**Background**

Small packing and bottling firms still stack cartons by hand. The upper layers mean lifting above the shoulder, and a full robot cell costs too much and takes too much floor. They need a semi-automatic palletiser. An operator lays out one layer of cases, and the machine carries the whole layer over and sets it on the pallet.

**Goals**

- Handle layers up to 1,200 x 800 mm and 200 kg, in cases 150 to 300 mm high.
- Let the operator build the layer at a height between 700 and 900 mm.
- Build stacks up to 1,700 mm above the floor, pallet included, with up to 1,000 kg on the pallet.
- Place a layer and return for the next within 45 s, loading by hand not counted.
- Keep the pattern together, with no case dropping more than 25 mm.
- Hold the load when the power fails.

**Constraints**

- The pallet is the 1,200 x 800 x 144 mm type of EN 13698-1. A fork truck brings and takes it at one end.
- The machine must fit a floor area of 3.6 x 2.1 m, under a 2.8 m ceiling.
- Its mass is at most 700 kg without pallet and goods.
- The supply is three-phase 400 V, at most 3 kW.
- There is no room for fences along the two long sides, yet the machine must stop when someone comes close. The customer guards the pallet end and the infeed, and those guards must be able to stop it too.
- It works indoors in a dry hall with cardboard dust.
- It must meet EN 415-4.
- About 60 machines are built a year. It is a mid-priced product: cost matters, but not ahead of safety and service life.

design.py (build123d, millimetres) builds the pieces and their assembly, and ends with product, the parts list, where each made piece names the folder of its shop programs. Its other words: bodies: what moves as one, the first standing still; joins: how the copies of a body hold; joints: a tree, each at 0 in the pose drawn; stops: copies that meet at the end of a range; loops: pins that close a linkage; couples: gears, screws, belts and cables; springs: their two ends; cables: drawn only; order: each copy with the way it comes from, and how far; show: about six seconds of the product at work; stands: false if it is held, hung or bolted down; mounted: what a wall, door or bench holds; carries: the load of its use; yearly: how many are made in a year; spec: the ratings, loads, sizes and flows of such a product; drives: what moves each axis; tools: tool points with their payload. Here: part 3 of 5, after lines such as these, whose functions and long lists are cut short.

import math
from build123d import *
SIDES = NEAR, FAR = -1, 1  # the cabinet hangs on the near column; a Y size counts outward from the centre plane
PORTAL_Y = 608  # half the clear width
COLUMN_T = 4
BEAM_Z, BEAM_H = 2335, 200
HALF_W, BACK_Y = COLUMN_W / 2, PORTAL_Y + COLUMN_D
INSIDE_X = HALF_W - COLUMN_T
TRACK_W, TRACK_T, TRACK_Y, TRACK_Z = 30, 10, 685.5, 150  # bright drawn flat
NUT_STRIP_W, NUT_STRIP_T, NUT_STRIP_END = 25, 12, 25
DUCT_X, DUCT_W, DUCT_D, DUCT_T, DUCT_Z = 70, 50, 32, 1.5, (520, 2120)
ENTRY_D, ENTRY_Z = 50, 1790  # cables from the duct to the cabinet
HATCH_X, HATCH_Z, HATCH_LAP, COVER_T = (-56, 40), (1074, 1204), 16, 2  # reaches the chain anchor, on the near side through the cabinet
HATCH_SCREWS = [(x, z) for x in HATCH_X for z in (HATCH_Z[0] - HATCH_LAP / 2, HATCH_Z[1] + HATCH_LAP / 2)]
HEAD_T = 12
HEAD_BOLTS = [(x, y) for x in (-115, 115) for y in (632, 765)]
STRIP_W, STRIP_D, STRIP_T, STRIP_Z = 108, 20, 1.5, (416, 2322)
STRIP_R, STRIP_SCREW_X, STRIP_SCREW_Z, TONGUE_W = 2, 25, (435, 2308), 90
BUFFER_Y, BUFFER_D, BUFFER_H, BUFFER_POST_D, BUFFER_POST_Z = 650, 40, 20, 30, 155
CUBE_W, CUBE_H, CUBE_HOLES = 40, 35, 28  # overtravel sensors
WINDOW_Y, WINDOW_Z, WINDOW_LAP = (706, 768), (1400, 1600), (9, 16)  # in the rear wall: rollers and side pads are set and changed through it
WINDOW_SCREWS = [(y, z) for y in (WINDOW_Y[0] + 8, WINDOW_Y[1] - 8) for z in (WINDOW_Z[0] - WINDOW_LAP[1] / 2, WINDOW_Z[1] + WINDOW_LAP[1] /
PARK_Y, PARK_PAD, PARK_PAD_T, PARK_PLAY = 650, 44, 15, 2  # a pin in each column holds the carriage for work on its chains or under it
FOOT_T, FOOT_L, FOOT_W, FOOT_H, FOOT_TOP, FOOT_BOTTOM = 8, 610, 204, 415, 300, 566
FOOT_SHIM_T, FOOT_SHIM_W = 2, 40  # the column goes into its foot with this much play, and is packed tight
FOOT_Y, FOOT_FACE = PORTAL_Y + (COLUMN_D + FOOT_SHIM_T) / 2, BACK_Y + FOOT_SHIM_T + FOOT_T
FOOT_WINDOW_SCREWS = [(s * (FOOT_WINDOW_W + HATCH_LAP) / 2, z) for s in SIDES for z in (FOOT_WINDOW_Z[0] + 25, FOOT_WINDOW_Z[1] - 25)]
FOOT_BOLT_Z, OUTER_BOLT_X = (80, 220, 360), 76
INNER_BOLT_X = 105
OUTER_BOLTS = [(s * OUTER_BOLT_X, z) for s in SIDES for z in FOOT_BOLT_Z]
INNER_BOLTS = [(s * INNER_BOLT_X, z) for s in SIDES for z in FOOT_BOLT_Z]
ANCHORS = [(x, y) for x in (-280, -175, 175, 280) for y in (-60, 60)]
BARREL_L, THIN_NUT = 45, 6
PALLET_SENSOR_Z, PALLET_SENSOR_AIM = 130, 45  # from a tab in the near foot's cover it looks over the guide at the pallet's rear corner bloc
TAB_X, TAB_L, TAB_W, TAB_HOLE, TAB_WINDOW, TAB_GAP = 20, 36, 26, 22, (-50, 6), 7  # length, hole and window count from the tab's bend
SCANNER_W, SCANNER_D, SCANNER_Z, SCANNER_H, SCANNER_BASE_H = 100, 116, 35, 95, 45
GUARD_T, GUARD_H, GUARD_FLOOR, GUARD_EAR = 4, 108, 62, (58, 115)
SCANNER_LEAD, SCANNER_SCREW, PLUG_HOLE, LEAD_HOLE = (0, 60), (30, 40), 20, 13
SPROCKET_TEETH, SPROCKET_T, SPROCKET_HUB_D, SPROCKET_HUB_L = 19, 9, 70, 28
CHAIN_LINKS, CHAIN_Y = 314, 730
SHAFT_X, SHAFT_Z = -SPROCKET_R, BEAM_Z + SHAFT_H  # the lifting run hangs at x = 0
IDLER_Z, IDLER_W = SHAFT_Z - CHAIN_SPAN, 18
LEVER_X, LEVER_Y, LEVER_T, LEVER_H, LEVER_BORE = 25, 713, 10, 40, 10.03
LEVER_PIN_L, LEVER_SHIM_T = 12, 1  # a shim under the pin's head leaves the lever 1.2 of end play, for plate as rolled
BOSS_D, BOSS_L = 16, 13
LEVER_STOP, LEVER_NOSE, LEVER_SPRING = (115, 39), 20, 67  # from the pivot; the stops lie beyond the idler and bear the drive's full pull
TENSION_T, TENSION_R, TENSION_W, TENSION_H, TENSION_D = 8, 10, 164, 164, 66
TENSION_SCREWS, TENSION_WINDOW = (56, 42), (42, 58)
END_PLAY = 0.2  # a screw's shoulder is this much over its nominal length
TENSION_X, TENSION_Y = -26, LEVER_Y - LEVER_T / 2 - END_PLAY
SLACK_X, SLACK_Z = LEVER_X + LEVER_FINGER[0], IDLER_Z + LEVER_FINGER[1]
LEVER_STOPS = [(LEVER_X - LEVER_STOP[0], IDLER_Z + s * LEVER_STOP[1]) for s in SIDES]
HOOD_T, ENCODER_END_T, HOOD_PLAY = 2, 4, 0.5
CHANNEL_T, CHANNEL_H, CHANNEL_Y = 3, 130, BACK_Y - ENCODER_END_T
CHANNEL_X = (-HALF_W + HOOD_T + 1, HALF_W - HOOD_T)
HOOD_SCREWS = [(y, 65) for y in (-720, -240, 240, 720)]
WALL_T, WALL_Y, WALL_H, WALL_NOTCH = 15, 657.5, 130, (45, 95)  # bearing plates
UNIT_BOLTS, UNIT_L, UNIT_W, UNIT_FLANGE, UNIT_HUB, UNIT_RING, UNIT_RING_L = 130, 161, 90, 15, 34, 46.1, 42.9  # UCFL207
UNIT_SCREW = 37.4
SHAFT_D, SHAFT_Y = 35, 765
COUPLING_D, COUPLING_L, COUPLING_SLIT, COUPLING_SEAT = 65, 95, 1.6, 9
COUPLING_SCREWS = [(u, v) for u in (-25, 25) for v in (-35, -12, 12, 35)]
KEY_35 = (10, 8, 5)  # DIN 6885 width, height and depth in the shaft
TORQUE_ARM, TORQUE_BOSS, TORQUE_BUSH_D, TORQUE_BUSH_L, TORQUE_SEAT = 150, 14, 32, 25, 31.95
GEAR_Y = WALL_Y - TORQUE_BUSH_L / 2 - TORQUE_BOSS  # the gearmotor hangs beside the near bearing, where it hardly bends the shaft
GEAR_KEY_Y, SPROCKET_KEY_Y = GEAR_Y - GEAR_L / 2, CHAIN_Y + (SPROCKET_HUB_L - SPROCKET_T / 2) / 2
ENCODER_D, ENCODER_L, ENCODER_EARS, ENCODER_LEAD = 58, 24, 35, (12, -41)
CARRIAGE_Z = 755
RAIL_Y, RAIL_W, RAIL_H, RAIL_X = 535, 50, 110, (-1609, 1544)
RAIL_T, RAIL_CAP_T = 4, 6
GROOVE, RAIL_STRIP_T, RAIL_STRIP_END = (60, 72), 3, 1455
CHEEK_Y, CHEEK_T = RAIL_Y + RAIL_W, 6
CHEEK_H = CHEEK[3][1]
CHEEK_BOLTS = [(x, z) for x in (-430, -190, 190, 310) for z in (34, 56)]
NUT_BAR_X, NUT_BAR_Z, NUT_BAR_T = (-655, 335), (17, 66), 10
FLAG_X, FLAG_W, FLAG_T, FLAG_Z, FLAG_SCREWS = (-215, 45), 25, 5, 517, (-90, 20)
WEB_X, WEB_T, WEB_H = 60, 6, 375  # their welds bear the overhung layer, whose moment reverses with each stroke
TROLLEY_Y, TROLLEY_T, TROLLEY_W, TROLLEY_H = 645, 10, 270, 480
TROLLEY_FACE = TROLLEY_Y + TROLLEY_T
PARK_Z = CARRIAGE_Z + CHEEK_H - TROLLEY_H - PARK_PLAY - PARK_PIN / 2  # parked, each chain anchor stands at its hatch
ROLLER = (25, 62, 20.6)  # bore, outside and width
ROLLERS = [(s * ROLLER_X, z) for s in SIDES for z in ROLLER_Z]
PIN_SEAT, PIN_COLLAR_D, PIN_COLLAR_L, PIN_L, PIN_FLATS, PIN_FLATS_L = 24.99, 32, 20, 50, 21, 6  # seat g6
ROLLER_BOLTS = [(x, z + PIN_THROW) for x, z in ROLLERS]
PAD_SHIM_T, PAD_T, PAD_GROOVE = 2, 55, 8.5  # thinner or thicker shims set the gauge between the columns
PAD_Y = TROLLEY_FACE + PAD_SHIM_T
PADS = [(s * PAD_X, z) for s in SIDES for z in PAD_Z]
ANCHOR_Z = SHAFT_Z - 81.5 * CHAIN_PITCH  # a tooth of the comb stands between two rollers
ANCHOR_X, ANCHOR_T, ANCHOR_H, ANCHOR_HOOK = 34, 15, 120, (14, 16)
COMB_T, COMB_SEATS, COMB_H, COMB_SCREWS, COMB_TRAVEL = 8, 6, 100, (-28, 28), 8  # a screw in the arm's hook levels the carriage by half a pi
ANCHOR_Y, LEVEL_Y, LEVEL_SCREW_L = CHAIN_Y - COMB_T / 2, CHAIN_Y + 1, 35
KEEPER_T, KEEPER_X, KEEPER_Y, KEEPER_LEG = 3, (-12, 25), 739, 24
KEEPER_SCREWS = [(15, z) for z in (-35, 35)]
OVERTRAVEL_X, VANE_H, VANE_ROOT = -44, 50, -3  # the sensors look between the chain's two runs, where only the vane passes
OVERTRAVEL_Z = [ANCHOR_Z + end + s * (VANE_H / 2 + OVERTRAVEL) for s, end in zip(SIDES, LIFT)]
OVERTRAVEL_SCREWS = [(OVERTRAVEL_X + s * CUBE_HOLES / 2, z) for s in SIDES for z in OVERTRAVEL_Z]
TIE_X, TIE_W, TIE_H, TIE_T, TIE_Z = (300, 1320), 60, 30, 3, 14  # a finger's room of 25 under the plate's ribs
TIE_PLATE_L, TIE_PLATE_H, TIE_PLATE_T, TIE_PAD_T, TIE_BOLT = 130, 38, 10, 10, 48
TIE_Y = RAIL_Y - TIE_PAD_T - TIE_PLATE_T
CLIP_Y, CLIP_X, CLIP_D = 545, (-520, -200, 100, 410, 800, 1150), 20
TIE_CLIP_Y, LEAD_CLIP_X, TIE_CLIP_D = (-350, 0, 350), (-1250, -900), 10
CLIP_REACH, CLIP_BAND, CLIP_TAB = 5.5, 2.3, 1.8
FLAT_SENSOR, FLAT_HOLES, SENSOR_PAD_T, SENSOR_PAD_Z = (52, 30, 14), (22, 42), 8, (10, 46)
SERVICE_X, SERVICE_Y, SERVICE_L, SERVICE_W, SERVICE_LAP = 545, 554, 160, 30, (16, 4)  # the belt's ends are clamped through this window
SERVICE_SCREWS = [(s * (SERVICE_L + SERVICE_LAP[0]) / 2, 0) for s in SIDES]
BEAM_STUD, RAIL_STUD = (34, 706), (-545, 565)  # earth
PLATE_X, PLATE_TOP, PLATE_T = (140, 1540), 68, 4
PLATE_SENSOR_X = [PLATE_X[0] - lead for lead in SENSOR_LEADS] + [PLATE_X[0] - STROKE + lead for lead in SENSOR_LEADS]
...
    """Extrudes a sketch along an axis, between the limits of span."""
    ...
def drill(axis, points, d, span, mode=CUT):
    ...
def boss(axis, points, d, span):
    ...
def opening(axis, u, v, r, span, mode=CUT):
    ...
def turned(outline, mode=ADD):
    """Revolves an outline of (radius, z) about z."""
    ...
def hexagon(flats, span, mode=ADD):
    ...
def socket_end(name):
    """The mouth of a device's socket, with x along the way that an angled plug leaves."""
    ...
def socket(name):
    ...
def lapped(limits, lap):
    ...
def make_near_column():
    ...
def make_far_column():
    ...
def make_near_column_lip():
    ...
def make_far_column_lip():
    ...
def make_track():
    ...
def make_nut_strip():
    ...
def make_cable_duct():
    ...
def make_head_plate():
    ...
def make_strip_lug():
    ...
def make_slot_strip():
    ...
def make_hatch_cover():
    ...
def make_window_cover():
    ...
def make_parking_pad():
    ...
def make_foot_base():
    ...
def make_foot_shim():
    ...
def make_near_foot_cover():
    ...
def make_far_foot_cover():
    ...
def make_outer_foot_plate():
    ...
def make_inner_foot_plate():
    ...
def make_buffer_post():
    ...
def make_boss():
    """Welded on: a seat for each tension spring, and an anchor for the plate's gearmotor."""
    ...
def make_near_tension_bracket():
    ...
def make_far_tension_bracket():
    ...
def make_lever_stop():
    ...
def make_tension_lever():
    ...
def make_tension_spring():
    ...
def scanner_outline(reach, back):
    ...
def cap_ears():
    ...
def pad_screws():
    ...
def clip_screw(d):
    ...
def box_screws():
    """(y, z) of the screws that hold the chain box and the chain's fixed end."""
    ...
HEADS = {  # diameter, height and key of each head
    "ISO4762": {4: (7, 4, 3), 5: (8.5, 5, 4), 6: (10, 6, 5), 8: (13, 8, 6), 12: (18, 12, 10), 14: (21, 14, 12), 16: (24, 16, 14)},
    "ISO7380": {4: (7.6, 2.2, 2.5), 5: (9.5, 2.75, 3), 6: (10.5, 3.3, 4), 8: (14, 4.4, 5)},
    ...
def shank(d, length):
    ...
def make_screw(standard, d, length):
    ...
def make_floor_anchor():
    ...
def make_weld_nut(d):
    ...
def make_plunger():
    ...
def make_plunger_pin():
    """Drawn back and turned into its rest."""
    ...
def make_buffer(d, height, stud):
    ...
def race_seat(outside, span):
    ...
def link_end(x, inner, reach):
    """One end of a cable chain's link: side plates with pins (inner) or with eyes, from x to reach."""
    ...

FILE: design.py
def link_frame(x, floor=LINK_BAR, roof=LINK_BAR):
    block(x, both(LINK_W / 2), both(LINK_H / 2))
    block(x, both(LINK_W / 2 - 2 * LINK_PLATE - 0.2), (floor - LINK_H / 2, LINK_H / 2 - roof), CUT)


def make_chain_link():
    clear = LINK_H / 2 + 1
    with BuildPart() as part:
        link_frame((clear, LINK_PITCH - clear))
        link_end(0, False, clear)
        link_end(LINK_PITCH, True, LINK_PITCH - clear)
    return part.part


def make_chain_end(s):
    """The fixed end (-1) or the moving one (1), with two nuts in its thicker wall."""
    clear = LINK_H / 2 + 1
    with BuildPart() as part:
        link_frame((s * clear, s * LINK_TAIL), *(LINK_BAR + 3, LINK_BAR)[::s])
        link_end(0, s < 0, s * clear)
        length, width, teeth = LINK_COMB
        for k in range(teeth):
            y = 2 * width * (k - (teeth - 1) / 2)
            block((s * LINK_TAIL, s * (LINK_TAIL + length)), lapped((y, y), width / 2), (-s * (LINK_H / 2 - 3), -s * (LINK_H / 2 - LINK_BAR - 3)))
        drill("Z", [(s * LINK_SCREWS[0], y) for y in both(LINK_SCREWS[1])], 5, (0, -s * LINK_H))
    return part.part


# ---------------------------------------------------------------- bought electrical parts

def make_p_clip(d):
    """Its screw stands at the origin and its loop lies at -x."""
    centre = (-clip_screw(d), d / 2 + CLIP_BAND)
    with BuildPart() as part:
        block((centre[0], 6), both(6), (0, CLIP_TAB))
        boss("Y", [centre], d + 2 * CLIP_BAND - 0.2, both(6))
        drill("Y", [centre], d, both(6))
        drill("Z", [(0, 0)], 4.3, (0, CLIP_TAB))
        drill("Z", [(0, 0)], 8, (CLIP_TAB, 2 * d))
    return part.part


def make_grommet(hole, bore, wall):
    with BuildPart() as part:
        turned([(bore / 2, 2), (hole / 2 + 2, 2), (hole / 2 + 2, 0), (hole / 2, 0), (hole / 2, -wall), (hole / 2 + 1.5, -wall), (hole / 2, -wall - 2), (bore / 2, -wall - 2)])
    return part.part


def make_gland(d, cable):
    with BuildPart() as part:
        shank(d, 8)
        hexagon(d + 4, (0, 5))
        turned([(0, 5), (d / 2 + 2, 5), (d / 2 + 2, d + 3), (d / 2 - 1, d + 7), (0, d + 7)])
        drill("Z", [(0, 0)], cable, both(2 * d))
    return part.part


def make_plug(device):
    """Its nut reaches below z = 0, over the socket."""
    d, _, _, angled = SOCKETS[device]
    outside, grip, straight, length, outlet = PLUGS[d]
    with BuildPart() as part:
        boss("Z", [(0, 0)], outside, (-grip, grip / 2))
        boss("Z", [(0, 0)], outside - 1, (0, length if angled else straight))
        if angled:
            boss("X", [(0, length - outside / 2)], outside - 3, (0, outlet))
        drill("Z", [(0, 0)], d, (-grip, 0))
    return part.part


def make_panel_socket():
    with BuildPart() as part:
        shank(16, 9)
        hexagon(19, (0, 4))
        boss("Z", [(0, 0)], 15, (4, 14))
        drill("Z", [(0, 0)], 12, (5, 14))
    return part.part


def make_barrel_sensor(d, length):
    """It senses at z = 0."""
    with BuildPart() as part:
        Cylinder(d / 2, length, align=FROM_BASE)
        chamfer(part.edges().filter_by(GeomType.CIRCLE), 0.6)
    return part.part


def make_cube_sensor():
    with BuildPart() as part:
        opening("Z", both(CUBE_W / 2), both(CUBE_W / 2), 3, (0, CUBE_H), ADD)
        drill("Z", [(x, 0) for x in both(CUBE_HOLES / 2)], 5, (0, 10))
        socket("Overtravel sensor")
    return part.part


def make_block_sensor(length, width, height, name=None):
    """It lies on z = 0 and senses towards -x."""
    with BuildPart() as part:
        opening("Z", (FLAT_SENSOR[0] - length, FLAT_SENSOR[0]), both(width / 2), 3, (0, height), ADD)
        drill("Z", [(x, 0) for x in FLAT_HOLES], CLEAR[4], (0, height))
        if name:
            socket(name)
    return part.part


def make_scanner():
    with BuildPart() as part:
        push(scanner_outline(SCANNER_D, 0), "Z", (0, SCANNER_BASE_H))
        chamfer(part.edges().group_by(Axis.Z)[0], 3.5)
        drill("Z", [(x, -SCANNER_SCREW[1]) for x in both(SCANNER_SCREW[0])], 5, (0, 10))
        socket("Scanner")
    return part.part


def make_scanner_head():
    with BuildPart() as part:
        with Locations((0, SCANNER_W / 2 - SCANNER_D, SCANNER_BASE_H)):
            Cone(38, 47, SCANNER_H - SCANNER_BASE_H - 8, align=FROM_BASE)  # the window
        push(scanner_outline(SCANNER_D, -4), "Z", (SCANNER_H - 8, SCANNER_H))
        block(both(SCANNER_W / 2), (-24, -4), (SCANNER_BASE_H, SCANNER_H))
    return part.part


def make_standoff():
    with BuildPart() as part:
        hexagon(13, (0, STANDOFF_L))
        shank(8, STANDOFF_THREAD)
        drill("Z", [(0, 0)], 8, (2.5, STANDOFF_L))
    return part.part


def make_din_rail():
    with BuildPart() as part:
        block(both(DIN_L / 2), both(13.5), (0, DIN_H))
        block(both(DIN_L / 2), both(DIN_W / 2), (DIN_H - 1, DIN_H))
        block(both(DIN_L / 2), both(12.5), (1, DIN_H), CUT)
        drill("Z", [(x, 0) for x in both(DIN_SCREW)], CLEAR[4], (0, 1))
    return part.part


def make_module(w, h, d):
    """A case that clips over the top-hat rail, with a row of terminals above and below."""
    with BuildPart() as part:
        block(both(w / 2), both(h / 2), (4.5, d))
        block(both(w / 2), both(DIN_W / 2 - 0.6), (0, DIN_H), CUT)
        block(both(w / 2), both(DIN_W / 2 + 0.05), (DIN_H - 1.05, DIN_H), CUT)
        for s in SIDES:
            block(both(w / 2), (s * h / 2, s * (h / 2 - 12)), (d - 10, d), CUT)
            drill("Z", [(k * w / 4, s * (h / 2 - 6)) for k in (-1, 0, 1)], 4, (d - 14, d))
    return part.part


def make_resistor():
    length, width, height = RESISTOR
    with BuildPart() as part:
        opening("Z", both(RESISTOR_SCREW + 7), both(width / 2), 3, (0, 2), ADD)
        block(both(length / 2), both(width / 2), (0, height))
        drill("Z", [(x, 0) for x in both(RESISTOR_SCREW)], CLEAR[4], (0, 2))
    return part.part


def make_cable_holder(reach):
    """It sticks to the door or the backplate; on the door, reach counts from the outside."""
    eye = [(0, reach - CABINET_T)]
    with BuildPart() as part:
        opening("Z", both(10), both(10), 2, (0, 2), ADD)
        block(both(3), both(3), (2, reach - CABINET_T))
        boss("Y", eye, 13, both(4))
        drill("Y", eye, 9, both(4))
    return part.part


def make_weld_stud():
    with BuildPart() as part:
        turned([(0, 0), (3.75, 0), (3.75, 1), (3, 1), (3, 10), (0, 10)])
    return part.part


def make_ring_terminal():
    with BuildPart() as part:
        with BuildSketch():
            Circle(6)
            field((0, 12), both(2.5))
            holes([(0, 0)], 6.4)
        extrude(amount=0.8)
        boss("X", [(0, 2.5)], 5.5, (10, 22))
    return part.part


def make_hinge_pin():
    wall, stop, top = HALF_W - HINGE_X, HALF_W - HINGE_X + HINGE_LEAF, HINGE_EYE + HINGE_PLAY
    with BuildPart() as part:
        turned([(0, -HINGE_L / 2), (2, -HINGE_L / 2), (HINGE_D / 2, 4 - HINGE_L / 2), (HINGE_D / 2, 0), (HINGE_PIN / 2, 0), (HINGE_PIN / 2, top), (0, top)])
        drill("Z", [(0, 0)], 5, (top - 12, top))
        block((wall, stop), (-2, HINGE_REACH), (4 - HINGE_L / 2, 0))
        block((0, 16), (wall, 3), (-16, 0))  # the open door meets this lug
    return part.part


def make_hinge_socket():
    wall, stop, seam = HALF_W - HINGE_X, HALF_W - HINGE_X + HINGE_LEAF, HINGE_Y - BACK_Y - CABINET_D
    with BuildPart() as part:
        Cylinder(HINGE_D / 2, HINGE_EYE, align=FROM_BASE)
        block((wall + 0.5, stop), (seam, 0), (0, HINGE_EYE))
        block((wall, stop), (-HINGE_REACH, seam), (0, HINGE_EYE))
        drill("Z", [(0, 0)], HINGE_PIN + 0.2, (0, HINGE_EYE))
    return part.part


def lock_depth():
    """From the door's face to behind the cabinet's lip."""
    return DOOR_D + CABINET_T


def make_lock():
    with BuildPart() as part:
        turned([(0, -DOOR_D), (LOCK_D / 2, -DOOR_D), (LOCK_D / 2, 0), (LOCK_HEAD / 2, 0), (LOCK_HEAD / 2, 3), (LOCK_HEAD / 2 - 2, 5), (0, 5)])
        race_seat(12, (-DOOR_D, 5))
    return part.part


def make_lock_spindle():
    with BuildPart() as part:
        boss("Z", [(0, 0)], 12, (-lock_depth(), 4))
        boss("Z", [(0, 0)], 16, (-7.5, -3.5))
        block(both(5), both(1), (1, 4), CUT)
        hexagon(9, (-lock_depth() - 3, -lock_depth()))
        drill("Z", [(0, 0)], 6, (-lock_depth() - 3, -lock_depth() + 9))
    return part.part


def make_lock_tongue():
    with BuildPart() as part:
        opening("Z", (-24, 8), both(8), 4, (0, 3), ADD)
        hexagon(9.05, (0, 3), CUT)
    return part.part


def make_panel():
    with BuildPart() as part:
        opening("Z", both(PANEL[0] / 2), both(PANEL[1] / 2), 4, (0, PANEL[2]), ADD)
        chamfer(part.edges().group_by(Axis.Z)[-1], 1.5)
        opening("Z", both(PANEL_BACK[0] / 2), both(PANEL_BACK[1] / 2), 3, (-PANEL_BACK[2], 0), ADD)
        block(both(SCREEN[0] / 2), both(SCREEN[1] / 2), (PANEL[2] - 3, PANEL[2]), CUT)
        drill("Z", PANEL_SCREWS, 4, (0, 6))
    return part.part


def make_screen():
    with BuildPart() as part:
        block(both(SCREEN[0] / 2), both(SCREEN[1] / 2), (PANEL[2] - 3, PANEL[2] - 1))
    return part.part


def make_stop_body():
    with BuildPart() as part:
        turned([(0, -13), (STOP_D / 2, -13), (STOP_D / 2, 0), (14.75, 0), (14.75, 11), (9.15, 11), (9.15, 5), (0, 5)])
    return part.part


def make_stop_head():
    with BuildPart() as part:
        boss("Z", [(0, 0)], STOP_HEAD, (20, 39))
        fillet(part.edges().group_by(Axis.Z)[-1], 9.5)
        boss("Z", [(0, 0)], 18.1, (10, 20))
    return part.part


def make_stop_contacts():
    with BuildPart() as part:
        opening("Z", both(15), both(15), 2, (-19, -10), ADD)
        block(both(10), both(19), (-47, -19))
        drill("Z", [(0, 0)], STOP_D, (-13, -10))
    return part.part


def make_isolator():
    (plate, t), (back, depth) = ISOLATOR_PLATE, ISOLATOR_BACK
    with BuildPart() as part:
        opening("Z", both(plate / 2), both(plate / 2), 6, (0, t), ADD)
        opening("Z", both(back / 2), both(back / 2), 3, (-depth, 0), ADD)
        drill("Z", ISOLATOR_SCREWS, 4, (0, 7))
        race_seat(10, (-t, t))
    return part.part

def make_isolator_knob():
    t = ISOLATOR_PLATE[1]
    with BuildPart() as part:
        turned([(0, -t), (5, -t), (5, -2), (7, -2), (7, 2), (5, 2), (5, t + 0.3), (ISOLATOR_KNOB / 2, t + 0.3), (ISOLATOR_KNOB / 2 - 2, t + 18), (0, t + 18)])
        opening("Z", both(ISOLATOR_KNOB / 2 - 4), both(7), 5, (t + 18, t + 34), ADD)
    return part.part


# ---------------------------------------------------------------- what it works on

def make_pallet():
    length, width, height = PALLET
    runners, blocks = [(-350, 100), (0, 145), (350, 100)], (-527.5, 0, 527.5)
    with BuildPart() as part:
        for y, w in runners:
            block(both(length / 2), (y - w / 2, y + w / 2), (0, 22))
            for x in blocks:
                block((x - 72.5, x + 72.5), (y - w / 2, y + w / 2), (22, 100))
        for x in blocks:
            block((x - 72.5, x + 72.5), both(width / 2), (100, 122))
        for y, w in (-327.5, 145), (-164, 100), (0, 145), (164, 100), (327.5, 145):
            block(both(length / 2), (y - w / 2, y + w / 2), (122, height))
    return part.part


def make_case():
    with BuildPart() as part:
        Box(*CASE, align=FROM_BASE)
        chamfer(part.edges(), 3)
    return part.part


# ---------------------------------------------------------------- where each copy stands

UP, DOWN, OUT, IN, BACK, FRONT = (0, 0, 1), (0, 0, -1), (0, 1, 0), (0, -1, 0), (1, 0, 0), (-1, 0, 0)  # the pallet lies to the front


def sided(side, v):
    return v[0], side * v[1], v[2]


def spot(side, x, y, z, way=UP, along=None):
    """A place on one side, with the piece's z along way and its x along along."""
    return Location(Plane(sided(side, (x, y, z)), x_dir=sided(side, along or (OUT if way[0] else BACK)), z_dir=sided(side, way)))


def near(*where):
    return [spot(NEAR, *where)]


def far(*where):
    return [spot(FAR, *where)]


def pair(*where):
    return near(*where) + far(*where)


def pattern(points, y, way=UP, z0=0, sides=SIDES, along=None):
    """At each (x, z) of a face."""
    return [spot(s, x, y, z0 + z, way, along) for s in sides for x, z in points]


def turned_round(x, y, z):
    return [spot(s, x, y, z, UP, (s, 0, 0)) for s in SIDES]


def turned_over(x, y, z):
    return [spot(s, x, y, z, (0, 0, s)) for s in SIDES]


def facing_out(x, y, z):
    """For pieces that are drawn for the near side."""
    return [spot(s, x, y, z, UP, (-s, 0, 0)) for s in SIDES]


def on_tab(depth, way=1):
    """On the pallet sensor's axis, at a depth behind its tab's face."""
    sin, cos = math.sin(math.radians(PALLET_SENSOR_AIM)), math.cos(math.radians(PALLET_SENSOR_AIM))
    return near(TAB_X - TAB_HOLE * cos + depth * sin, FOOT_COVER_Y + TAB_HOLE * sin + depth * cos, PALLET_SENSOR_Z, (way * sin, way * cos, 0), UP)


def raised(places, height):
    return [place * Pos(0, 0, height) for place in places]


def layer(x, z):
    """Six cases side by side and two along their ends."""
    length, width, _ = CASE
    return [Location((x + width * (k - 2.5), -width / 2, z), (0, 0, 90)) for k in range(6)] + [Pos(x + u, length / 2, z) for u in both(length / 2)]


C = CARRIAGE_Z
AXLE_Z, PIVOT_Z, ARM_END_Z = C + PULLEY_Z, C + PIVOT[1], C + ARM_END[1]
HATCH_Y = {NEAR: BACK_Y + CABINET_T, FAR: BACK_Y}
FLOOR_MIDDLE = sum(FLOOR_X) / 2
FOOT_COVER_Y = PORTAL_Y - FOOT_T - COVER_T
UNIT_Y, PLATE_INSIDE = WALL_Y + WALL_T / 2, PLATE_Y - PLATE_T
WHEELS = [(x, WHEEL_Z) for x in WHEEL_X]
LOCKS = [(LOCK_X, z) for z in LOCK_Z]
ARM_FACE_X, SENSOR_Y = ROD_X + SLIDER_ARM_X[0], ROD_Y + SENSOR_FACE
CRANK_X = ROD_X - ROD_D / 2 - SPINDLE_L
ACTUATOR_ENDS = [ACTUATOR_PIN, (PIVOT[0] + CRANK_PIN[0], PIVOT[1] + CRANK_PIN[1])]

AT = {
    "Near column": near(0, PORTAL_Y, 0),
    "Far column": far(0, PORTAL_Y, 0),
    "Near column lip": near(0, PORTAL_Y, 0),
    "Far column lip": far(0, PORTAL_Y, 0),
    "Track": pattern([(x, TRACK_Z) for x in both(INSIDE_X - TRACK_T / 2)], TRACK_Y),
    "Nut strip": [spot(s, x, y, FOOT_BOLT_Z[1]) for s in SIDES for size, y in (
        (OUTER_BOLT_X, BACK_Y - COLUMN_T - NUT_STRIP_T / 2), (INNER_BOLT_X, PORTAL_Y + COLUMN_T + NUT_STRIP_T / 2)) for x in both(size)],
    "Cable duct": turned_round(DUCT_X, BACK_Y - COLUMN_T, DUCT_Z[0]),
    "Head plate": turned_over(0, PORTAL_Y, BEAM_Z - HEAD_T / 2),
    "Strip lug": pair(0, PORTAL_Y - FOOT_T / 2, BEAM_Z - HEAD_T),
    "Slot strip": turned_round(0, PORTAL_Y - FOOT_T - STRIP_T, STRIP_Z[0]),
    "Strip screw": pattern([(x, z) for x in both(STRIP_SCREW_X) for z in STRIP_SCREW_Z], PORTAL_Y - FOOT_T - STRIP_T, IN),
    "Hatch cover": [spot(s, sum(HATCH_X) / 2, y + COVER_T / 2, sum(HATCH_Z) / 2) for s, y in HATCH_Y.items()],
    "Hatch screw": [spot(s, x, y + COVER_T, z, OUT) for s, y in HATCH_Y.items() for x, z in HATCH_SCREWS],
    "Window cover": pair(HALF_W, sum(WINDOW_Y) / 2, sum(WINDOW_Z) / 2),
    "Window screw": [spot(s, HALF_W + COVER_T, y, z, BACK) for s in SIDES for y, z in WINDOW_SCREWS],
    "Parking pad": pair(HALF_W, PARK_Y, PARK_Z, BACK),
    "Parking plunger": pair(HALF_W + PARK_PAD_T, PARK_Y, PARK_Z, BACK),
    "Column nut": pattern(CABINET_SCREWS, BACK_Y - COLUMN_T, IN, CABINET_Z, [NEAR]),
    "Overtravel sensor": pattern([(OVERTRAVEL_X, z) for z in OVERTRAVEL_Z], BACK_Y - COLUMN_T, IN, sides=[FAR]),
    "Overtravel screw": pattern(OVERTRAVEL_SCREWS, BACK_Y, OUT, sides=[FAR]),
    "Column gland": far(DUCT_X, BACK_Y, ENTRY_Z, OUT),
    "Top buffer": pair(0, BUFFER_Y, BEAM_Z - HEAD_T, DOWN),

    "Foot base": turned_over(0, FOOT_Y, FOOT_T / 2),
    "Floor anchor": [spot(s, x, FOOT_Y + y, FOOT_T) for s in SIDES for x, y in ANCHORS],
    "Outer foot plate": pair(0, FOOT_FACE - FOOT_T / 2, 0),
    "Foot shim": pattern([(x, 0) for x in both(OUTER_BOLT_X)], BACK_Y + FOOT_SHIM_T / 2),
    "Inner foot plate": pair(0, PORTAL_Y - FOOT_T / 2, 0),
    "Outer foot bolt": pattern(OUTER_BOLTS, FOOT_FACE, OUT),
    "Inner foot bolt": pattern(INNER_BOLTS, PORTAL_Y - FOOT_T, IN),
    "Near foot cover": near(0, FOOT_COVER_Y + COVER_T / 2, 0),
    "Far foot cover": far(0, FOOT_COVER_Y + COVER_T / 2, 0),
    "Foot cover screw": pattern(FOOT_WINDOW_SCREWS, FOOT_COVER_Y, IN),
    "Buffer post": pair(0, BUFFER_Y, FOOT_T),
    "Bottom buffer": pair(0, BUFFER_Y, BUFFER_POST_Z),
    "Spring boss": pair(LEVER_X + LEVER_SPRING, LEVER_Y, FOOT_T),
    "Tension spring": pair(LEVER_X + LEVER_SPRING, LEVER_Y, FOOT_T),
    "Near tension bracket": near(TENSION_X, TENSION_Y, FOOT_T),
    "Far tension bracket": far(TENSION_X, TENSION_Y, FOOT_T),
    "Lever stop": pattern(LEVER_STOPS, TENSION_Y - TENSION_T, OUT),
    "Tension bracket screw": pattern([(TENSION_X + x, FOOT_T + TENSION_T) for x in both(TENSION_SCREWS[0])], TENSION_Y + TENSION_SCREWS[1]),
    "Tension lever": pair(LEVER_X, LEVER_Y, IDLER_Z),
    "Lever shim": pair(LEVER_X, TENSION_Y + LEVER_PIN_L + END_PLAY, IDLER_Z, IN),
    "Lever pin": pair(LEVER_X, TENSION_Y, IDLER_Z, OUT),
    "Lever pin nut": pair(LEVER_X, TENSION_Y - TENSION_T, IDLER_Z, IN),
    "Idler washer": pair(SHAFT_X, LEVER_Y + LEVER_T / 2, IDLER_Z, OUT),
    "Idler race": pair(SHAFT_X, CHAIN_Y, IDLER_Z, OUT),
    "Idler sprocket": pair(SHAFT_X, CHAIN_Y, IDLER_Z, OUT),
    "Idler screw": pair(SHAFT_X, CHAIN_Y + IDLER_W / 2, IDLER_Z, OUT),
    "Idler nut": pair(SHAFT_X, LEVER_Y - LEVER_T / 2, IDLER_Z, IN),
    "Slack sensor": pair(SLACK_X, TENSION_Y - 1, SLACK_Z, IN),
    "Slack sensor nut": pair(SLACK_X, TENSION_Y - TENSION_T, SLACK_Z, IN),
    "Pallet sensor": on_tab(-THIN_NUT),
    "Pallet sensor nut": on_tab(0, -1) + on_tab(COVER_T),
    "Scanner guard": facing_out(0, FOOT_FACE, SCANNER_Z - GUARD_T),
    "Scanner": facing_out(0, FOOT_FACE + GUARD_T, SCANNER_Z),
    "Scanner head": facing_out(0, FOOT_FACE + GUARD_T, SCANNER_Z),
    "Scanner screw": pattern([(x, SCANNER_Z - GUARD_T) for x in both(SCANNER_SCREW[0])], FOOT_FACE + GUARD_T + SCANNER_SCREW[1], DOWN),
    "Guard screw": pattern([(x, GUARD_EAR[1]) for x in both(GUARD_EAR[0])], FOOT_FACE + GUARD_T, OUT),

    "Beam channel": far(0, 0, BEAM_Z),
    "Bearing plate": pair(0, WALL_Y, BEAM_Z),
    "Head bolt": [spot(s, x, y, BEAM_Z + CHANNEL_T) for s in SIDES for x, y in HEAD_BOLTS],
    "Hood": far(0, 0, BEAM_Z),
    "Hood end": near(0, BACK_Y - HOOD_T / 2, BEAM_Z),
    "Encoder end": far(0, BACK_Y - ENCODER_END_T / 2, BEAM_Z),
    "Hood screw": [spot(FAR, HALF_W, y, BEAM_Z + z, BACK) for y, z in HOOD_SCREWS],
    "Hood nut": [spot(FAR, CHANNEL_X[1] - CHANNEL_T, y, BEAM_Z + z, FRONT) for y, z in HOOD_SCREWS],
    "Lift shaft": turned_over(SHAFT_X, 0, SHAFT_Z),
    "Lift coupling": far(SHAFT_X, 0, SHAFT_Z, OUT),
    "Lift coupling key": pair(SHAFT_X + SHAFT_D / 2 - KEY_35[2], COUPLING_L / 4, SHAFT_Z, BACK),
    "Lift coupling screw": [spot(FAR, SHAFT_X - COUPLING_SEAT, y, SHAFT_Z + z, FRONT) for z, y in COUPLING_SCREWS],
    "Gear key": near(SHAFT_X + SHAFT_D / 2 - KEY_35[2], GEAR_KEY_Y, SHAFT_Z, BACK),
    "Sprocket key": pair(SHAFT_X + SHAFT_D / 2 - KEY_35[2], SPROCKET_KEY_Y, SHAFT_Z, BACK),
    "Lift gearmotor": near(SHAFT_X, GEAR_Y, SHAFT_Z),
    "Lift gear output": near(SHAFT_X, GEAR_Y, SHAFT_Z, OUT),
    "Gear set screw": near(SHAFT_X - SHAFT_D / 2 - 8, GEAR_Y + 9, SHAFT_Z, FRONT),
    "Torque bush": near(SHAFT_X + TORQUE_ARM, GEAR_Y + TORQUE_BOSS, SHAFT_Z, OUT),
    "Torque screw": near(SHAFT_X + TORQUE_ARM, GEAR_Y + TORQUE_BOSS + TORQUE_BUSH_L, SHAFT_Z, OUT),
    "Bearing unit": pair(SHAFT_X, UNIT_Y, SHAFT_Z, OUT),
    "Bearing unit ring": pair(SHAFT_X, UNIT_Y, SHAFT_Z, OUT),
    "Bearing set screw": pair(SHAFT_X - SHAFT_D / 2 - 6, UNIT_Y + UNIT_SCREW, SHAFT_Z, FRONT),
    "Bearing unit washer": pattern([(SHAFT_X + x, SHAFT_Z) for x in both(UNIT_BOLTS / 2)], UNIT_Y + UNIT_FLANGE, OUT),
    "Drive sprocket": pair(SHAFT_X, CHAIN_Y, SHAFT_Z, OUT),
    "Sprocket set screw": pair(SHAFT_X - SHAFT_D / 2 - 16, CHAIN_Y + SPROCKET_HUB_L - 10, SHAFT_Z, FRONT),
    "Lift chain": pair(SHAFT_X, CHAIN_Y, SHAFT_Z),
    "Encoder": far(SHAFT_X, BACK_Y, SHAFT_Z, OUT),
    "Encoder hub": far(SHAFT_X, BACK_Y, SHAFT_Z, OUT),
    "Encoder stub": far(SHAFT_X, SHAFT_Y, SHAFT_Z, OUT),
    "Encoder set screw": far(SHAFT_X - 11, BACK_Y + ENCODER_L + 5, SHAFT_Z, FRONT),
    "Encoder screw": pattern([(SHAFT_X + x, SHAFT_Z) for x in both(ENCODER_EARS)], BACK_Y + 1, OUT, sides=[FAR]),
    "Encoder cap": far(SHAFT_X, BACK_Y, SHAFT_Z),
    "Encoder cap screw": pattern([(SHAFT_X + x, z) for x, z in cap_ears()], BACK_Y + 4, OUT, SHAFT_Z, [FAR]),

    "Cheek": pair(0, CHEEK_Y + CHEEK_T / 2, C),
    "Pivot pad": near(PIVOT[0], CHEEK_Y, PIVOT_Z, IN),
    "Bar seat": [Pos(PIVOT[0], CHEEK_Y - SEAT_T / 2, PIVOT_Z) * Rot(0, SEAT_ANGLE - swing, 0) * Pos(0, 0, SEAT_R) for swing in (0, BAR_SWING)],
    "Trolley web": pattern([(x, CHEEK_H - WEB_H / 2) for x in both(WEB_X)], (CHEEK_Y + CHEEK_T + TROLLEY_Y) / 2, UP, C),
    "Trolley plate": pair(0, TROLLEY_Y + TROLLEY_T / 2, C),
    "Anchor arm": turned_round(ANCHOR_X, ANCHOR_Y, ANCHOR_Z),
    "Chain comb": pair(0, CHAIN_Y, ANCHOR_Z),
    "Comb nut": pattern(KEEPER_SCREWS, CHAIN_Y + COMB_T / 2, OUT, ANCHOR_Z),
    "Comb washer": pattern([(ANCHOR_X, z) for z in COMB_SCREWS], CHAIN_Y + COMB_T / 2, OUT, ANCHOR_Z),
    "Level screw": pair(ANCHOR_X, LEVEL_Y, ANCHOR_Z + COMB_H / 2 + LEVEL_SCREW_L),
    "Chain keeper": turned_over(0, KEEPER_Y, ANCHOR_Z),
    "Chain keeper screw": pattern(KEEPER_SCREWS, KEEPER_Y + KEEPER_T, OUT, ANCHOR_Z),
    "Roller pin": pattern(ROLLERS, TROLLEY_FACE, OUT, C, along=UP),
    "Roller pin bolt": pattern(ROLLER_BOLTS, TROLLEY_FACE + PIN_L, OUT, C),
    "Roller race": pattern(ROLLERS, TROLLEY_FACE + PIN_COLLAR_L + ROLLER[2] / 2, OUT, C),
    "Roller circlip": pattern(ROLLERS, TROLLEY_FACE + PIN_COLLAR_L + ROLLER[2] + 0.05, OUT, C),
    "Pad shim": [spot(s, x, TROLLEY_FACE, C + z, OUT, BACK if x > 0 else FRONT) for s in SIDES for x, z in PADS],
    "Side pad screw": pattern(pad_screws(), PAD_Y + PAD_T, OUT, C),
    "Flag": pair(0, CHEEK_Y - FLAG_T / 2, C + FLAG_Z),
    "Flag screw": pattern([(x, FLAG_Z) for x in FLAG_SCREWS], CHEEK_Y - FLAG_T, IN, C),

    "Near rail": near(0, RAIL_Y, C),
    "Far rail": far(0, RAIL_Y, C),
    "Lower strip": pair(0, RAIL_Y + RAIL_STRIP_T / 2, C),
    "Rail cover": pair(SERVICE_X, SERVICE_Y, C + RAIL_H),
    "Rail cover screw": [spot(s, SERVICE_X + x, SERVICE_Y + y, C + RAIL_H + COVER_T) for s in SIDES for x, y in SERVICE_SCREWS],
    "Upper strip": pair(0, RAIL_Y + RAIL_STRIP_T / 2, C + GROOVE[1]),
    "Nut bar": pair(0, CHEEK_Y - RAIL_T - NUT_BAR_T / 2, C),
    "Cheek bolt": pattern(CHEEK_BOLTS, CHEEK_Y + CHEEK_T, OUT, C),
    "Cap lug": [spot(s, RAIL_X[0], CAP_SCREW_Y, C + z, way) for s in SIDES for z, way in ((RAIL_T, UP), (RAIL_H - RAIL_T, DOWN))],
    "Return cap": turned_round(RAIL_X[0] - RAIL_CAP_T / 2, RAIL_Y, C + RAIL_H / 2),
    "Return cap screw": pattern([(RAIL_X[0] - RAIL_CAP_T, z) for z in CAP_SCREW_Z], CAP_SCREW_Y, FRONT, C),
    "Drive cap": turned_round(RAIL_X[1] + RAIL_CAP_T / 2, RAIL_Y, C + RAIL_H / 2),
    "Drive cap screw": pattern([(RAIL_X[1] + RAIL_CAP_T, z) for z in CAP_SCREW_Z], CAP_SCREW_Y, BACK, C),
    "Tie pad": pattern([(x, TIE_Z) for x in TIE_X], RAIL_Y - TIE_PAD_T / 2, UP, C),
    "Tie": [Pos(x, 0, C + TIE_Z) for x in TIE_X],
    "Tie plate": [spot(s, x, TIE_Y + TIE_PLATE_T / 2, C + TIE_Z) for x in TIE_X for s in SIDES],
    "Tie bolt": pattern([(x + u, TIE_Z) for x in TIE_X for u in both(TIE_BOLT)], TIE_Y, IN, C),
    "Sensor pad": pattern([(x, 0) for x in PLATE_SENSOR_X], RAIL_Y - SENSOR_PAD_T / 2, UP, C, [NEAR]),
    "Plate sensor": pattern([(x, GROOVE[0]) for x in PLATE_SENSOR_X], RAIL_Y - SENSOR_PAD_T, IN, C, [NEAR], DOWN),
    "Plate sensor screw": pattern([(x, GROOVE[0] - z) for x in PLATE_SENSOR_X for z in FLAT_HOLES], RAIL_Y - SENSOR_PAD_T - FLAT_SENSOR[2], IN, C, [NEAR]),
    "Rail clip": pattern([(x, 0) for x in CLIP_X], CLIP_Y + clip_screw(CLIP_D), DOWN, C, [NEAR], OUT),
    "Lead clip": pattern([(x, 0) for x in LEAD_CLIP_X], CLIP_Y + clip_screw(TIE_CLIP_D), DOWN, C, [NEAR], OUT),
    "Tie clip": [spot(FAR, TIE_X[1] + clip_screw(TIE_CLIP_D), y, C + TIE_Z - TIE_H / 2, DOWN) for y in TIE_CLIP_Y],

    "Return fork": turned_over(RETURN_X, BELT_Y, AXLE_Z),
    "Return race": pair(RETURN_X, BELT_Y, AXLE_Z, OUT),
    "Return pulley": pair(RETURN_X, BELT_Y, AXLE_Z, OUT),
    "Return pin": pair(RETURN_X, FORK_Y[1] - 40, AXLE_Z, OUT),
    "Jack screw": pair(RETURN_X + FORK_X[0] - 20, BELT_Y, AXLE_Z, FRONT),
    "Draw screw": pattern([(RAIL_X[0] - RAIL_CAP_T, z) for z in DRAW_SCREWS], BELT_Y, FRONT, AXLE_Z),
    "Return bumper": pair(RETURN_X + FORK_X[1], CAP_SCREW_Y + 0.5, AXLE_Z, BACK),
    "Near drive shaft": near(DRIVE_X, 0, AXLE_Z, DOWN),
    "Far drive shaft": far(DRIVE_X, 0, AXLE_Z),
    "Drive tube": far(DRIVE_X, 0, AXLE_Z),
    "Shaft guard": far(DRIVE_X, 0, AXLE_Z),
    "Bearing block": turned_round(DRIVE_X, BLOCK_Y, AXLE_Z),
    "Block screw": pattern([(DRIVE_X + x, 0) for x in both(BLOCK_SCREWS)], CAP_SCREW_Y, DOWN, C),
    "Drive bumper": pair(DRIVE_X - BLOCK_L / 2, CAP_SCREW_Y, C + CAP_SCREW_Z[0], FRONT),
    "Drive bearing": pair(DRIVE_X, BEARING_Y, AXLE_Z, OUT),
    "Pulley key": pair(DRIVE_X + DRIVE_D / 2 - KEY_20[2], BELT_Y, AXLE_Z, BACK),
    "Worm key": far(DRIVE_X + DRIVE_D / 2 - KEY_20[2], WORM_KEY_Y, AXLE_Z, BACK),
    "Drive pulley": pair(DRIVE_X, BELT_Y, AXLE_Z, OUT),
    "Pulley set screw": pair(DRIVE_X - DRIVE_D / 2 - 16, BELT_Y, AXLE_Z, FRONT),
    "Plate belt": pair(DRIVE_X, BELT_Y, AXLE_Z),
    "Plate gearmotor": far(DRIVE_X, WORM_Y, AXLE_Z),
    "Plate gear output": far(DRIVE_X, WORM_Y, AXLE_Z, OUT),
    "Worm set screw": far(DRIVE_X, WORM_Y + WORM_W + WORM_COLLAR / 2, AXLE_Z + DRIVE_D / 2 + 6),
    "Torque boss": far(DRIVE_X + WORM_ARM[0], CHEEK_Y, AXLE_Z + WORM_ARM[1], OUT),

    "Stripper plate": far(PLATE_X[0], 0, C + PLATE_TOP),
    "Plate rib": [Pos(x, 0, C + PLATE_TOP - PLATE_T - RIB_H / 2) for x in RIB_X],
    "Wheel axle": pattern(WHEELS, PLATE_INSIDE, IN, C),
    "Wheel bolt": pattern(WHEELS, PLATE_Y, OUT, C),
    "Wheel race": pattern(WHEELS, PLATE_INSIDE - AXLE_COLLAR_L - WHEEL[2] / 2, IN, C),
    "Wiper": pattern([(x, 0) for x in WIPER_X], PLATE_INSIDE - WIPER_T / 2, UP, C),
    "Wiper screw": pattern([(x, z) for x in WIPER_X for z in WIPER_HOLES], PLATE_Y, OUT, C),
    "Belt clamp": turned_round(CLAMP_X, CLAMP_SCREW_Y, C + PLATE_TOP),
    "Belt keeper": turned_round(CLAMP_X, CLAMP_SCREW_Y, C + PLATE_TOP + CLAMP_H),
    "Belt clamp screw": pattern([(CLAMP_X + x, PLATE_TOP + CLAMP_H + BELT_KEEPER_T) for x in CLAMP_SCREWS], CLAMP_SCREW_Y, UP, C),

    "Bar": far(BAR_X, 0, C + BAR_TOP - BAR_H / 2),
    "Bar crank arm": near(PIVOT[0], BAR_LEVER_Y, PIVOT_Z),
    "Bar hub": near(PIVOT[0], HUB_Y, PIVOT_Z, OUT),
    "Bar bush": near(PIVOT[0], HUB_Y + HUB_L / 2, PIVOT_Z, OUT) + near(PIVOT[0], HUB_Y - HUB_L / 2, PIVOT_Z, IN),
    "Bar pivot": near(PIVOT[0], PIVOT_Y, PIVOT_Z, IN),
    "Bar arm": far(BAR_X, ARM_Y, ARM_END_Z),
    "Bar roller axle": far(BAR_X, ARM_Y + ARM_T / 2, ARM_END_Z, OUT),
    "Bar roller bolt": far(BAR_X, ARM_Y - ARM_T / 2, ARM_END_Z, IN),
    "Bar roller race": far(BAR_X, ARM_Y + ARM_T / 2 + AXLE_COLLAR_L + WHEEL[2] / 2, ARM_END_Z, OUT),
    "Actuator lug": near(0, ACTUATOR_FACE + LUG_T / 2, C),
    "Actuator": near(ACTUATOR_PIN[0], ACTUATOR_FACE - ACTUATOR_EYE / 2, C + ACTUATOR_PIN[1], ACTUATOR_WAY, (ACTUATOR_WAY[2], 0, -ACTUATOR_WAY[0])),
    "Actuator pin": pattern(ACTUATOR_ENDS, ACTUATOR_FACE, IN, C, [NEAR]),

    "Post flange": near(POST_X, CHEEK_Y + POST_FLANGE[2] / 2, C),
    "Post bolt": pattern(POST_BOLTS, CHEEK_Y + POST_FLANGE[2], OUT, C, [NEAR]),
    "Post arm": near(POST_X, LINK_Y, C + POST_ARM_Z),
    "Post arm cap": near(POST_X, LINK_Y + POST_W / 2, C + POST_ARM_Z, OUT),
    "Post": near(POST_X, LINK_Y, C + POST_ARM_Z + POST_D / 2),
    "Post head": near(POST_X, LINK_Y, C + POST_TOP + POST_D / 2),
    "Post head cap": [spot(NEAR, x, LINK_Y, C + POST_TOP + POST_D / 2, way) for x, way in zip(POST_HEAD_X, (FRONT, BACK))],
    "Post socket": near(SOCKET_X, LINK_Y, C + POST_TOP),
    "Socket screw": [spot(NEAR, SOCKET_X + POST_D / 2, LINK_Y + y, LINK_Z + LINK_SCREWS[0], BACK) for y in both(LINK_SCREWS[1])],
    "Chain box": near(-HALF_W - BOX_D / 2, LINK_Y, BOX_Z[0]),
    "Chain box lid": near(-HALF_W - BOX_D / 2, LINK_Y, BOX_Z[1]),
    "Chain end screw": [spot(FAR, CABINET_T - HALF_W, y, z, BACK) for y, z in box_screws()[:2]],
    "Chain box screw": [spot(FAR, CABINET_T - HALF_W, y, z, BACK) for y, z in box_screws()[2:]],
    "Chain box nut": [spot(FAR, -HALF_W - TUBE_T, y, z, FRONT) for y, z in box_screws()[2:]],
    "Fixed chain end": [Location((LINK_PINS[0][0], -LINK_Y, LINK_PINS[0][1]), (0, 90, 0))],
    "Moving chain end": [Location((LINK_PINS[-1][0], -LINK_Y, LINK_PINS[-1][1]), (0, -90, 0))],
    "Chain link": [Location((x, -LINK_Y, z), (0, -heading, 0)) for (x, z), heading in zip(LINK_PINS, LINK_HEADINGS)],

    "Rod": pair(ROD_X, ROD_Y, ROD_Z[0]),
    "Rod spacer": pattern([(-HALF_W, z) for z in ROD_SCREW_Z], ROD_Y, FRONT),
    "Rod screw": pattern([(ROD_X - ROD_D / 2 + (ROD_SINK - HEADS["ISO10642"][5][0]) / 2, z) for z in ROD_SCREW_Z], ROD_Y, FRONT),
    "Sensor clamp": turned_over(ROD_X, ROD_Y, PHOTOCELL_Z),
    "Thumb screw": pair(ROD_X, ROD_Y + ROD_D / 2 + 12, PHOTOCELL_Z, OUT),
    "Photocell": near(ARM_FACE_X, SENSOR_Y, PHOTOCELL_Z, FRONT),
    "Reflector": far(ARM_FACE_X, SENSOR_Y, PHOTOCELL_Z, FRONT),
    "Photocell screw": [spot(s, ARM_FACE_X - PHOTOCELL[2], SENSOR_Y + y, PHOTOCELL_Z, FRONT) for s in SIDES for y in FLAT_HOLES],
    "Limit clamp": far(ROD_X, ROD_Y, LIMIT_Z),
    "Limit sensor": far(ARM_FACE_X, SENSOR_Y, LIMIT_Z, FRONT),
    "Limit sensor screw": [spot(FAR, ARM_FACE_X - FLAT_SENSOR[2], SENSOR_Y + y, LIMIT_Z, FRONT) for y in FLAT_HOLES],
    "Crank spindle": far(ROD_X - ROD_D / 2, ROD_Y, LIMIT_Z, FRONT),
    "Crank": far(CRANK_X, ROD_Y, LIMIT_Z, FRONT, DOWN),
    "Crank handle": far(CRANK_X - HAND_CRANK_T, ROD_Y, LIMIT_Z - HAND_CRANK_R, FRONT),

    "Cabinet": near(0, BACK_Y, CABINET_Z),
    "Cabinet bottom": near(0, BACK_Y, CABINET_Z),
    "Cabinet top": near(0, BACK_Y, CABINET_Z + CABINET_H - CABINET_T),
    "Standoff": pattern(CABINET_SCREWS, BACK_Y + CABINET_T, OUT, CABINET_Z, [NEAR]),
    "Backplate": near(0, BACKPLATE_Y - BACKPLATE_T / 2, CABINET_Z),
    "Backplate screw": pattern(CABINET_SCREWS, BACKPLATE_Y, OUT, CABINET_Z, [NEAR]),
    "Encoder grommet": far(SHAFT_X + ENCODER_LEAD[0], BACK_Y, SHAFT_Z + ENCODER_LEAD[1], OUT),
    "Box grommet": near(CABINET_T - HALF_W, LINK_Y, BOX_ENTRY_Z, BACK),

    "Cable holder": pattern(HOLDERS, DOOR_Y - CABINET_T, IN, CABINET_Z, [NEAR]),
    "Low cable holder": pattern(LOW_HOLDERS, DOOR_Y - CABINET_T, IN, CABINET_Z, [NEAR]),
    "Cable clamp": pattern(CLAMPS, BACKPLATE_Y, OUT, CABINET_Z, [NEAR]),
    "Backplate nut": pattern(BACKPLATE_SCREWS, BACKPLATE_Y - BACKPLATE_T, IN, CABINET_Z, [NEAR]),
    "Backplate grommet": near(DUCT_X, BACKPLATE_Y, ENTRY_Z, OUT),
    "DIN rail": pattern([(0, z) for z in DIN_Z], BACKPLATE_Y, OUT, CABINET_Z, [NEAR]),
    "DIN rail screw": pattern([(x, z) for x in both(DIN_SCREW) for z in DIN_Z], BACKPLATE_Y + 1, OUT, CABINET_Z, [NEAR]),
    **{name: near(x, BACKPLATE_Y, CABINET_Z + z, OUT) for name, (x, z, *_) in MODULES.items()},
    "Braking resistor": near(0, BACKPLATE_Y, CABINET_Z + RESISTOR_Z, OUT),
    "Resistor screw": pattern([(x, RESISTOR_Z) for x in both(RESISTOR_SCREW)], BACKPLATE_Y + 2, OUT, CABINET_Z, [NEAR]),
    "Mains gland": near(MAINS_GLAND[0], BACK_Y + MAINS_GLAND[1], CABINET_Z, DOWN),
    "Mains gland nut": near(MAINS_GLAND[0], BACK_Y + MAINS_GLAND[1], CABINET_Z + CABINET_T),
    "Lead gland": near(LEAD_GLAND[0], BACK_Y + LEAD_GLAND[1], CABINET_Z, DOWN),
    "Lead gland nut": near(LEAD_GLAND[0], BACK_Y + LEAD_GLAND[1], CABINET_Z + CABINET_T),
    "Guard socket": near(GUARD_SOCKET[0], BACK_Y + GUARD_SOCKET[1], CABINET_Z, DOWN),
    "Guard socket nut": near(GUARD_SOCKET[0], BACK_Y + GUARD_SOCKET[1], CABINET_Z + CABINET_T),
    "Earth stud": near(EARTH_STUD[0], BACK_Y + EARTH_STUD[1], CABINET_Z + CABINET_T, UP, FRONT) + near(DOOR_STUD[0], DOOR_Y - CABINET_T, CABINET_Z + DOOR_STUD[1], IN, UP)
                  + near(*BEAM_STUD, BEAM_Z + CHANNEL_T, UP, OUT) + near(*RAIL_STUD, C, DOWN, FRONT),
    "Hinge pin": pattern([(HINGE_X, z) for z in HINGE_Z], HINGE_Y, UP, CABINET_Z, [NEAR]),
    "Hinge screw": pattern([(HINGE_X, z + HINGE_EYE + HINGE_PLAY) for z in HINGE_Z], HINGE_Y, UP, CABINET_Z, [NEAR]),
    "Door": near(0, DOOR_Y, CABINET_Z),
    "Lock": pattern(LOCKS, DOOR_Y, OUT, CABINET_Z, [NEAR]),
    "Lock nut": pattern(LOCKS, DOOR_Y - CABINET_T, IN, CABINET_Z, [NEAR]),
    "Lock tongue": pattern(LOCKS, DOOR_Y - lock_depth() - 3, OUT, CABINET_Z, [NEAR]),
    "Lock screw": pattern(LOCKS, DOOR_Y - lock_depth() - 3, IN, CABINET_Z, [NEAR]),
    "Touch panel": near(0, DOOR_Y, CABINET_Z + PANEL_Z, OUT),
    "Panel screw": pattern(PANEL_SCREWS, DOOR_Y - CABINET_T, IN, CABINET_Z + PANEL_Z, [NEAR]),
    "Stop disc": near(0, DOOR_Y, CABINET_Z + STOP_Z, OUT),
    "Stop button": near(0, DOOR_Y + STOP_DISC_T, CABINET_Z + STOP_Z, OUT),
    "Stop button nut": near(0, DOOR_Y - CABINET_T, CABINET_Z + STOP_Z, IN),
    "Isolator": near(0, DOOR_Y, CABINET_Z + ISOLATOR_Z, OUT),
    "Isolator screw": pattern(ISOLATOR_SCREWS, DOOR_Y - CABINET_T, IN, CABINET_Z + ISOLATOR_Z, [NEAR]),

    "Side rail": turned_round(FLOOR_MIDDLE, FLOOR_ANCHOR_Y, 0),
    "Rail foot": [turned_round(FLOOR_MIDDLE + x, FLOOR_ANCHOR_Y, 0)[k] for k in (0, 1) for x in FLOOR_RIB_X],
    "Pallet guide": turned_over(GUIDE_KNEE, GUIDE_Y, FLOOR_H + GUIDE_H / 2),
    "Middle rail": far(FLOOR_X[1], 0, 0),
    "Pallet stop": far(PALLET_STOP_X, MIDDLE_RAIL_Y[0] + PALLET_STOP_T / 2, 0),
    "Pallet": far(PALLET_X, 0, FLOOR_H),
    "Stacked case": [place for k in (0, 1) for place in layer(PALLET_X, FLOOR_H + PALLET[2] + k * CASE[2])],
    "Case": [Rot(0, 0, 180) * place for place in layer(-LAYER_X, C + PLATE_TOP)[:6] + layer(-LAYER_X, C + PLATE_TOP)[7:]],
}
for twin, first in {
        "Roller": "Roller race", "Wheel": "Wheel race", "Bar roller": "Bar roller race", "Drive bearing ring": "Drive bearing", "Actuator rod": "Actuator", "Hinge socket": "Hinge pin",
        "Lock spindle": "Lock", "Screen": "Touch panel", "Stop button head": "Stop button", "Stop button contacts": "Stop button",
        "Isolator knob": "Isolator", "Parking pin": "Parking plunger", "Lift coupling cap": "Lift coupling"}.items():
    AT[twin] = AT[first]
AT["Last chain link"] = [AT["Chain link"].pop()]
AT["Bearing unit screw"] = raised(AT["Bearing unit washer"], 2.5)
AT["Side pad"] = raised(AT["Pad shim"], PAD_SHIM_T)
AT["Comb screw"] = raised(AT["Comb washer"], 1.6)
AT["Torque pin"] = raised(AT["Torque boss"], BOSS_L)
AT["Clip screw"] = raised(AT["Rail clip"] + AT["Lead clip"] + AT["Tie clip"], CLIP_TAB)
AT["Earth tag"] = raised(AT["Earth stud"], 1)
AT["Earth washer"] = raised(AT["Earth tag"], 0.8)
AT["Earth nut"] = raised(AT["Earth washer"], 0.7)
AT.update({f"{device} plug": [place * socket_end(device) for place in AT[device]] for device in SOCKETS})
AT["Plate sensor plug"][2:] = [place * Rot(0, 0, 180) for place in AT["Plate sensor plug"][2:]]  # these leads come from the other side


def placed(name, piece):
    return [place * piece for place in AT[name]]


SCREWS = {name: size for size, names in {  # those in what turns or travels go in with medium threadlocker
    ("ISO7380", 4, 6): ["Encoder screw", "Clip screw", "Rail cover screw", "Window screw", "Panel screw", "Isolator screw"],
    ("ISO7380", 4, 8): ["Hatch screw", "Foot cover screw", "Encoder cap screw", "DIN rail screw", "Resistor screw"],
    ("ISO7380", 4, 10): ["Flag screw"],
    ("ISO7380", 5, 10): ["Strip screw", "Scanner screw", "Hood screw", "Socket screw", "Chain end screw", "Chain box screw", "Hinge screw"],
    ("ISO7380", 5, 12): ["Overtravel screw"],
    ("ISO7380", 5, 16): ["Wiper screw"],
    ("ISO7380", 6, 10): ["Guard screw", "Chain keeper screw"],
    ("ISO7380", 6, 16): ["Return cap screw", "Drive cap screw", "Block screw"],
    ("ISO7380", 8, 10): ["Backplate screw"],
    ("ISO7380", 8, 20): ["Cheek bolt", "Post bolt"],
    ("ISO7380", 8, 30): ["Draw screw"],
    ("ISO4762", 4, 16): ["Belt clamp screw"],
    ("ISO4762", 4, 20): ["Plate sensor screw", "Limit sensor screw"],
    ("ISO4762", 4, 25): ["Photocell screw"],
    ("ISO4762", 8, 25): ["Comb screw", "Lift coupling screw"],
    ("ISO4762", 12, 60): ["Roller pin bolt"],
    ("ISO4762", 14, 35): ["Bearing unit screw"],
    ("ISO4762", 16, 40): ["Idler screw"],
    ("ISO4762", 16, 45): ["Torque screw"],
    ("ISO10642", 5, 30): ["Rod screw"],
    ("ISO4026", 4, 5): ["Encoder set screw"],
    ("ISO4026", 6, 6): ["Bearing set screw", "Worm set screw"],
    ("ISO4026", 6, 16): ["Pulley set screw"],
    ("ISO4026", 8, 8): ["Gear set screw"],
    ("ISO4026", 8, 16): ["Sprocket set screw"],
    ("ISO4026", 8, 20): ["Jack screw"],
    ("DIN6921", 6, 10): ["Lock screw"],
    ("DIN6921", 6, 12): ["Wheel bolt"],
    ("DIN6921", 6, 20): ["Bar roller bolt"],
    ("DIN6921", 8, LEVEL_SCREW_L): ["Level screw"],
    ("DIN6921", 8, 65): ["Side pad screw"],
    ("DIN6921", 10, 16): ["Tension bracket screw"],
    ("DIN6921", 10, 20): ["Tie bolt"],
    ("DIN6921", 12, 25): ["Outer foot bolt", "Head bolt"],
    ("DIN7984", 12, 25): ["Inner foot bolt"]}.items() for name in names}


if __name__ == "__main__":
    assembly = Compound(children=[
        *placed("Near column", make_near_column()),  # Near column
        *placed("Far column", make_far_column()),  # Far column
        *placed("Near column lip", make_near_column_lip()),  # Near column lip
        *placed("Far column lip", make_far_column_lip()),  # Far column lip
        *placed("Track", make_track()),  # Track
        *placed("Nut strip", make_nut_strip()),  # Nut strip
        *placed("Cable duct", make_cable_duct()),  # Cable duct
        *placed("Head plate", make_head_plate()),  # Head plate
        *placed("Strip lug", make_strip_lug()),  # Strip lug
        *placed("Slot strip", make_slot_strip()),  # Slot strip
        *placed("Strip screw", make_screw(*SCREWS["Strip screw"])),  # Strip screw
        *placed("Hatch cover", make_hatch_cover()),  # Hatch cover
        *placed("Hatch screw", make_screw(*SCREWS["Hatch screw"])),  # Hatch screw
        *placed("Window cover", make_window_cover()),  # Window cover
        *placed("Window screw", make_screw(*SCREWS["Window screw"])),  # Window screw
        *placed("Parking pad", make_parking_pad()),  # Parking pad
        *placed("Parking plunger", make_plunger()),  # Parking plunger
        *placed("Parking pin", make_plunger_pin()),  # Parking pin
        *placed("Column nut", make_weld_nut(8)),  # Column nut
        *placed("Overtravel sensor", make_cube_sensor()),  # Overtravel sensor
        *placed("Overtravel screw", make_screw(*SCREWS["Overtravel screw"])),  # Overtravel screw
        *placed("Column gland", make_gland(12, 4)),  # Column gland
        *placed("Top buffer", make_buffer(BUFFER_D, BUFFER_H, 8)),  # Top buffer
        *placed("Foot base", make_foot_base()),  # Foot base
        *placed("Floor anchor", make_floor_anchor()),  # Floor anchor
        *placed("Outer foot plate", make_outer_foot_plate()),  # Outer foot plate
        *placed("Foot shim", make_foot_shim()),  # Foot shim
        *placed("Inner foot plate", make_inner_foot_plate()),  # Inner foot plate
        *placed("Outer foot bolt", make_screw(*SCREWS["Outer foot bolt"])),  # Outer foot bolt
        *placed("Inner foot bolt", make_screw(*SCREWS["Inner foot bolt"])),  # Inner foot bolt
        *placed("Near foot cover", make_near_foot_cover()),  # Near foot cover
        *placed("Far foot cover", make_far_foot_cover()),  # Far foot cover
        *placed("Foot cover screw", make_screw(*SCREWS["Foot cover screw"])),  # Foot cover screw
        *placed("Buffer post", make_buffer_post()),  # Buffer post
        *placed("Bottom buffer", make_buffer(BUFFER_D, BUFFER_H, 8)),  # Bottom buffer
        *placed("Spring boss", make_boss()),  # Spring boss
        *placed("Tension spring", make_tension_spring()),  # Tension spring
        *placed("Near tension bracket", make_near_tension_bracket()),  # Near tension bracket
        *placed("Far tension bracket", make_far_tension_bracket()),  # Far tension bracket
        *placed("Lever stop", make_lever_stop()),  # Lever stop
        *placed("Tension bracket screw", make_screw(*SCREWS["Tension bracket screw"])),  # Tension bracket screw
        *placed("Tension lever", make_tension_lever()),  # Tension lever
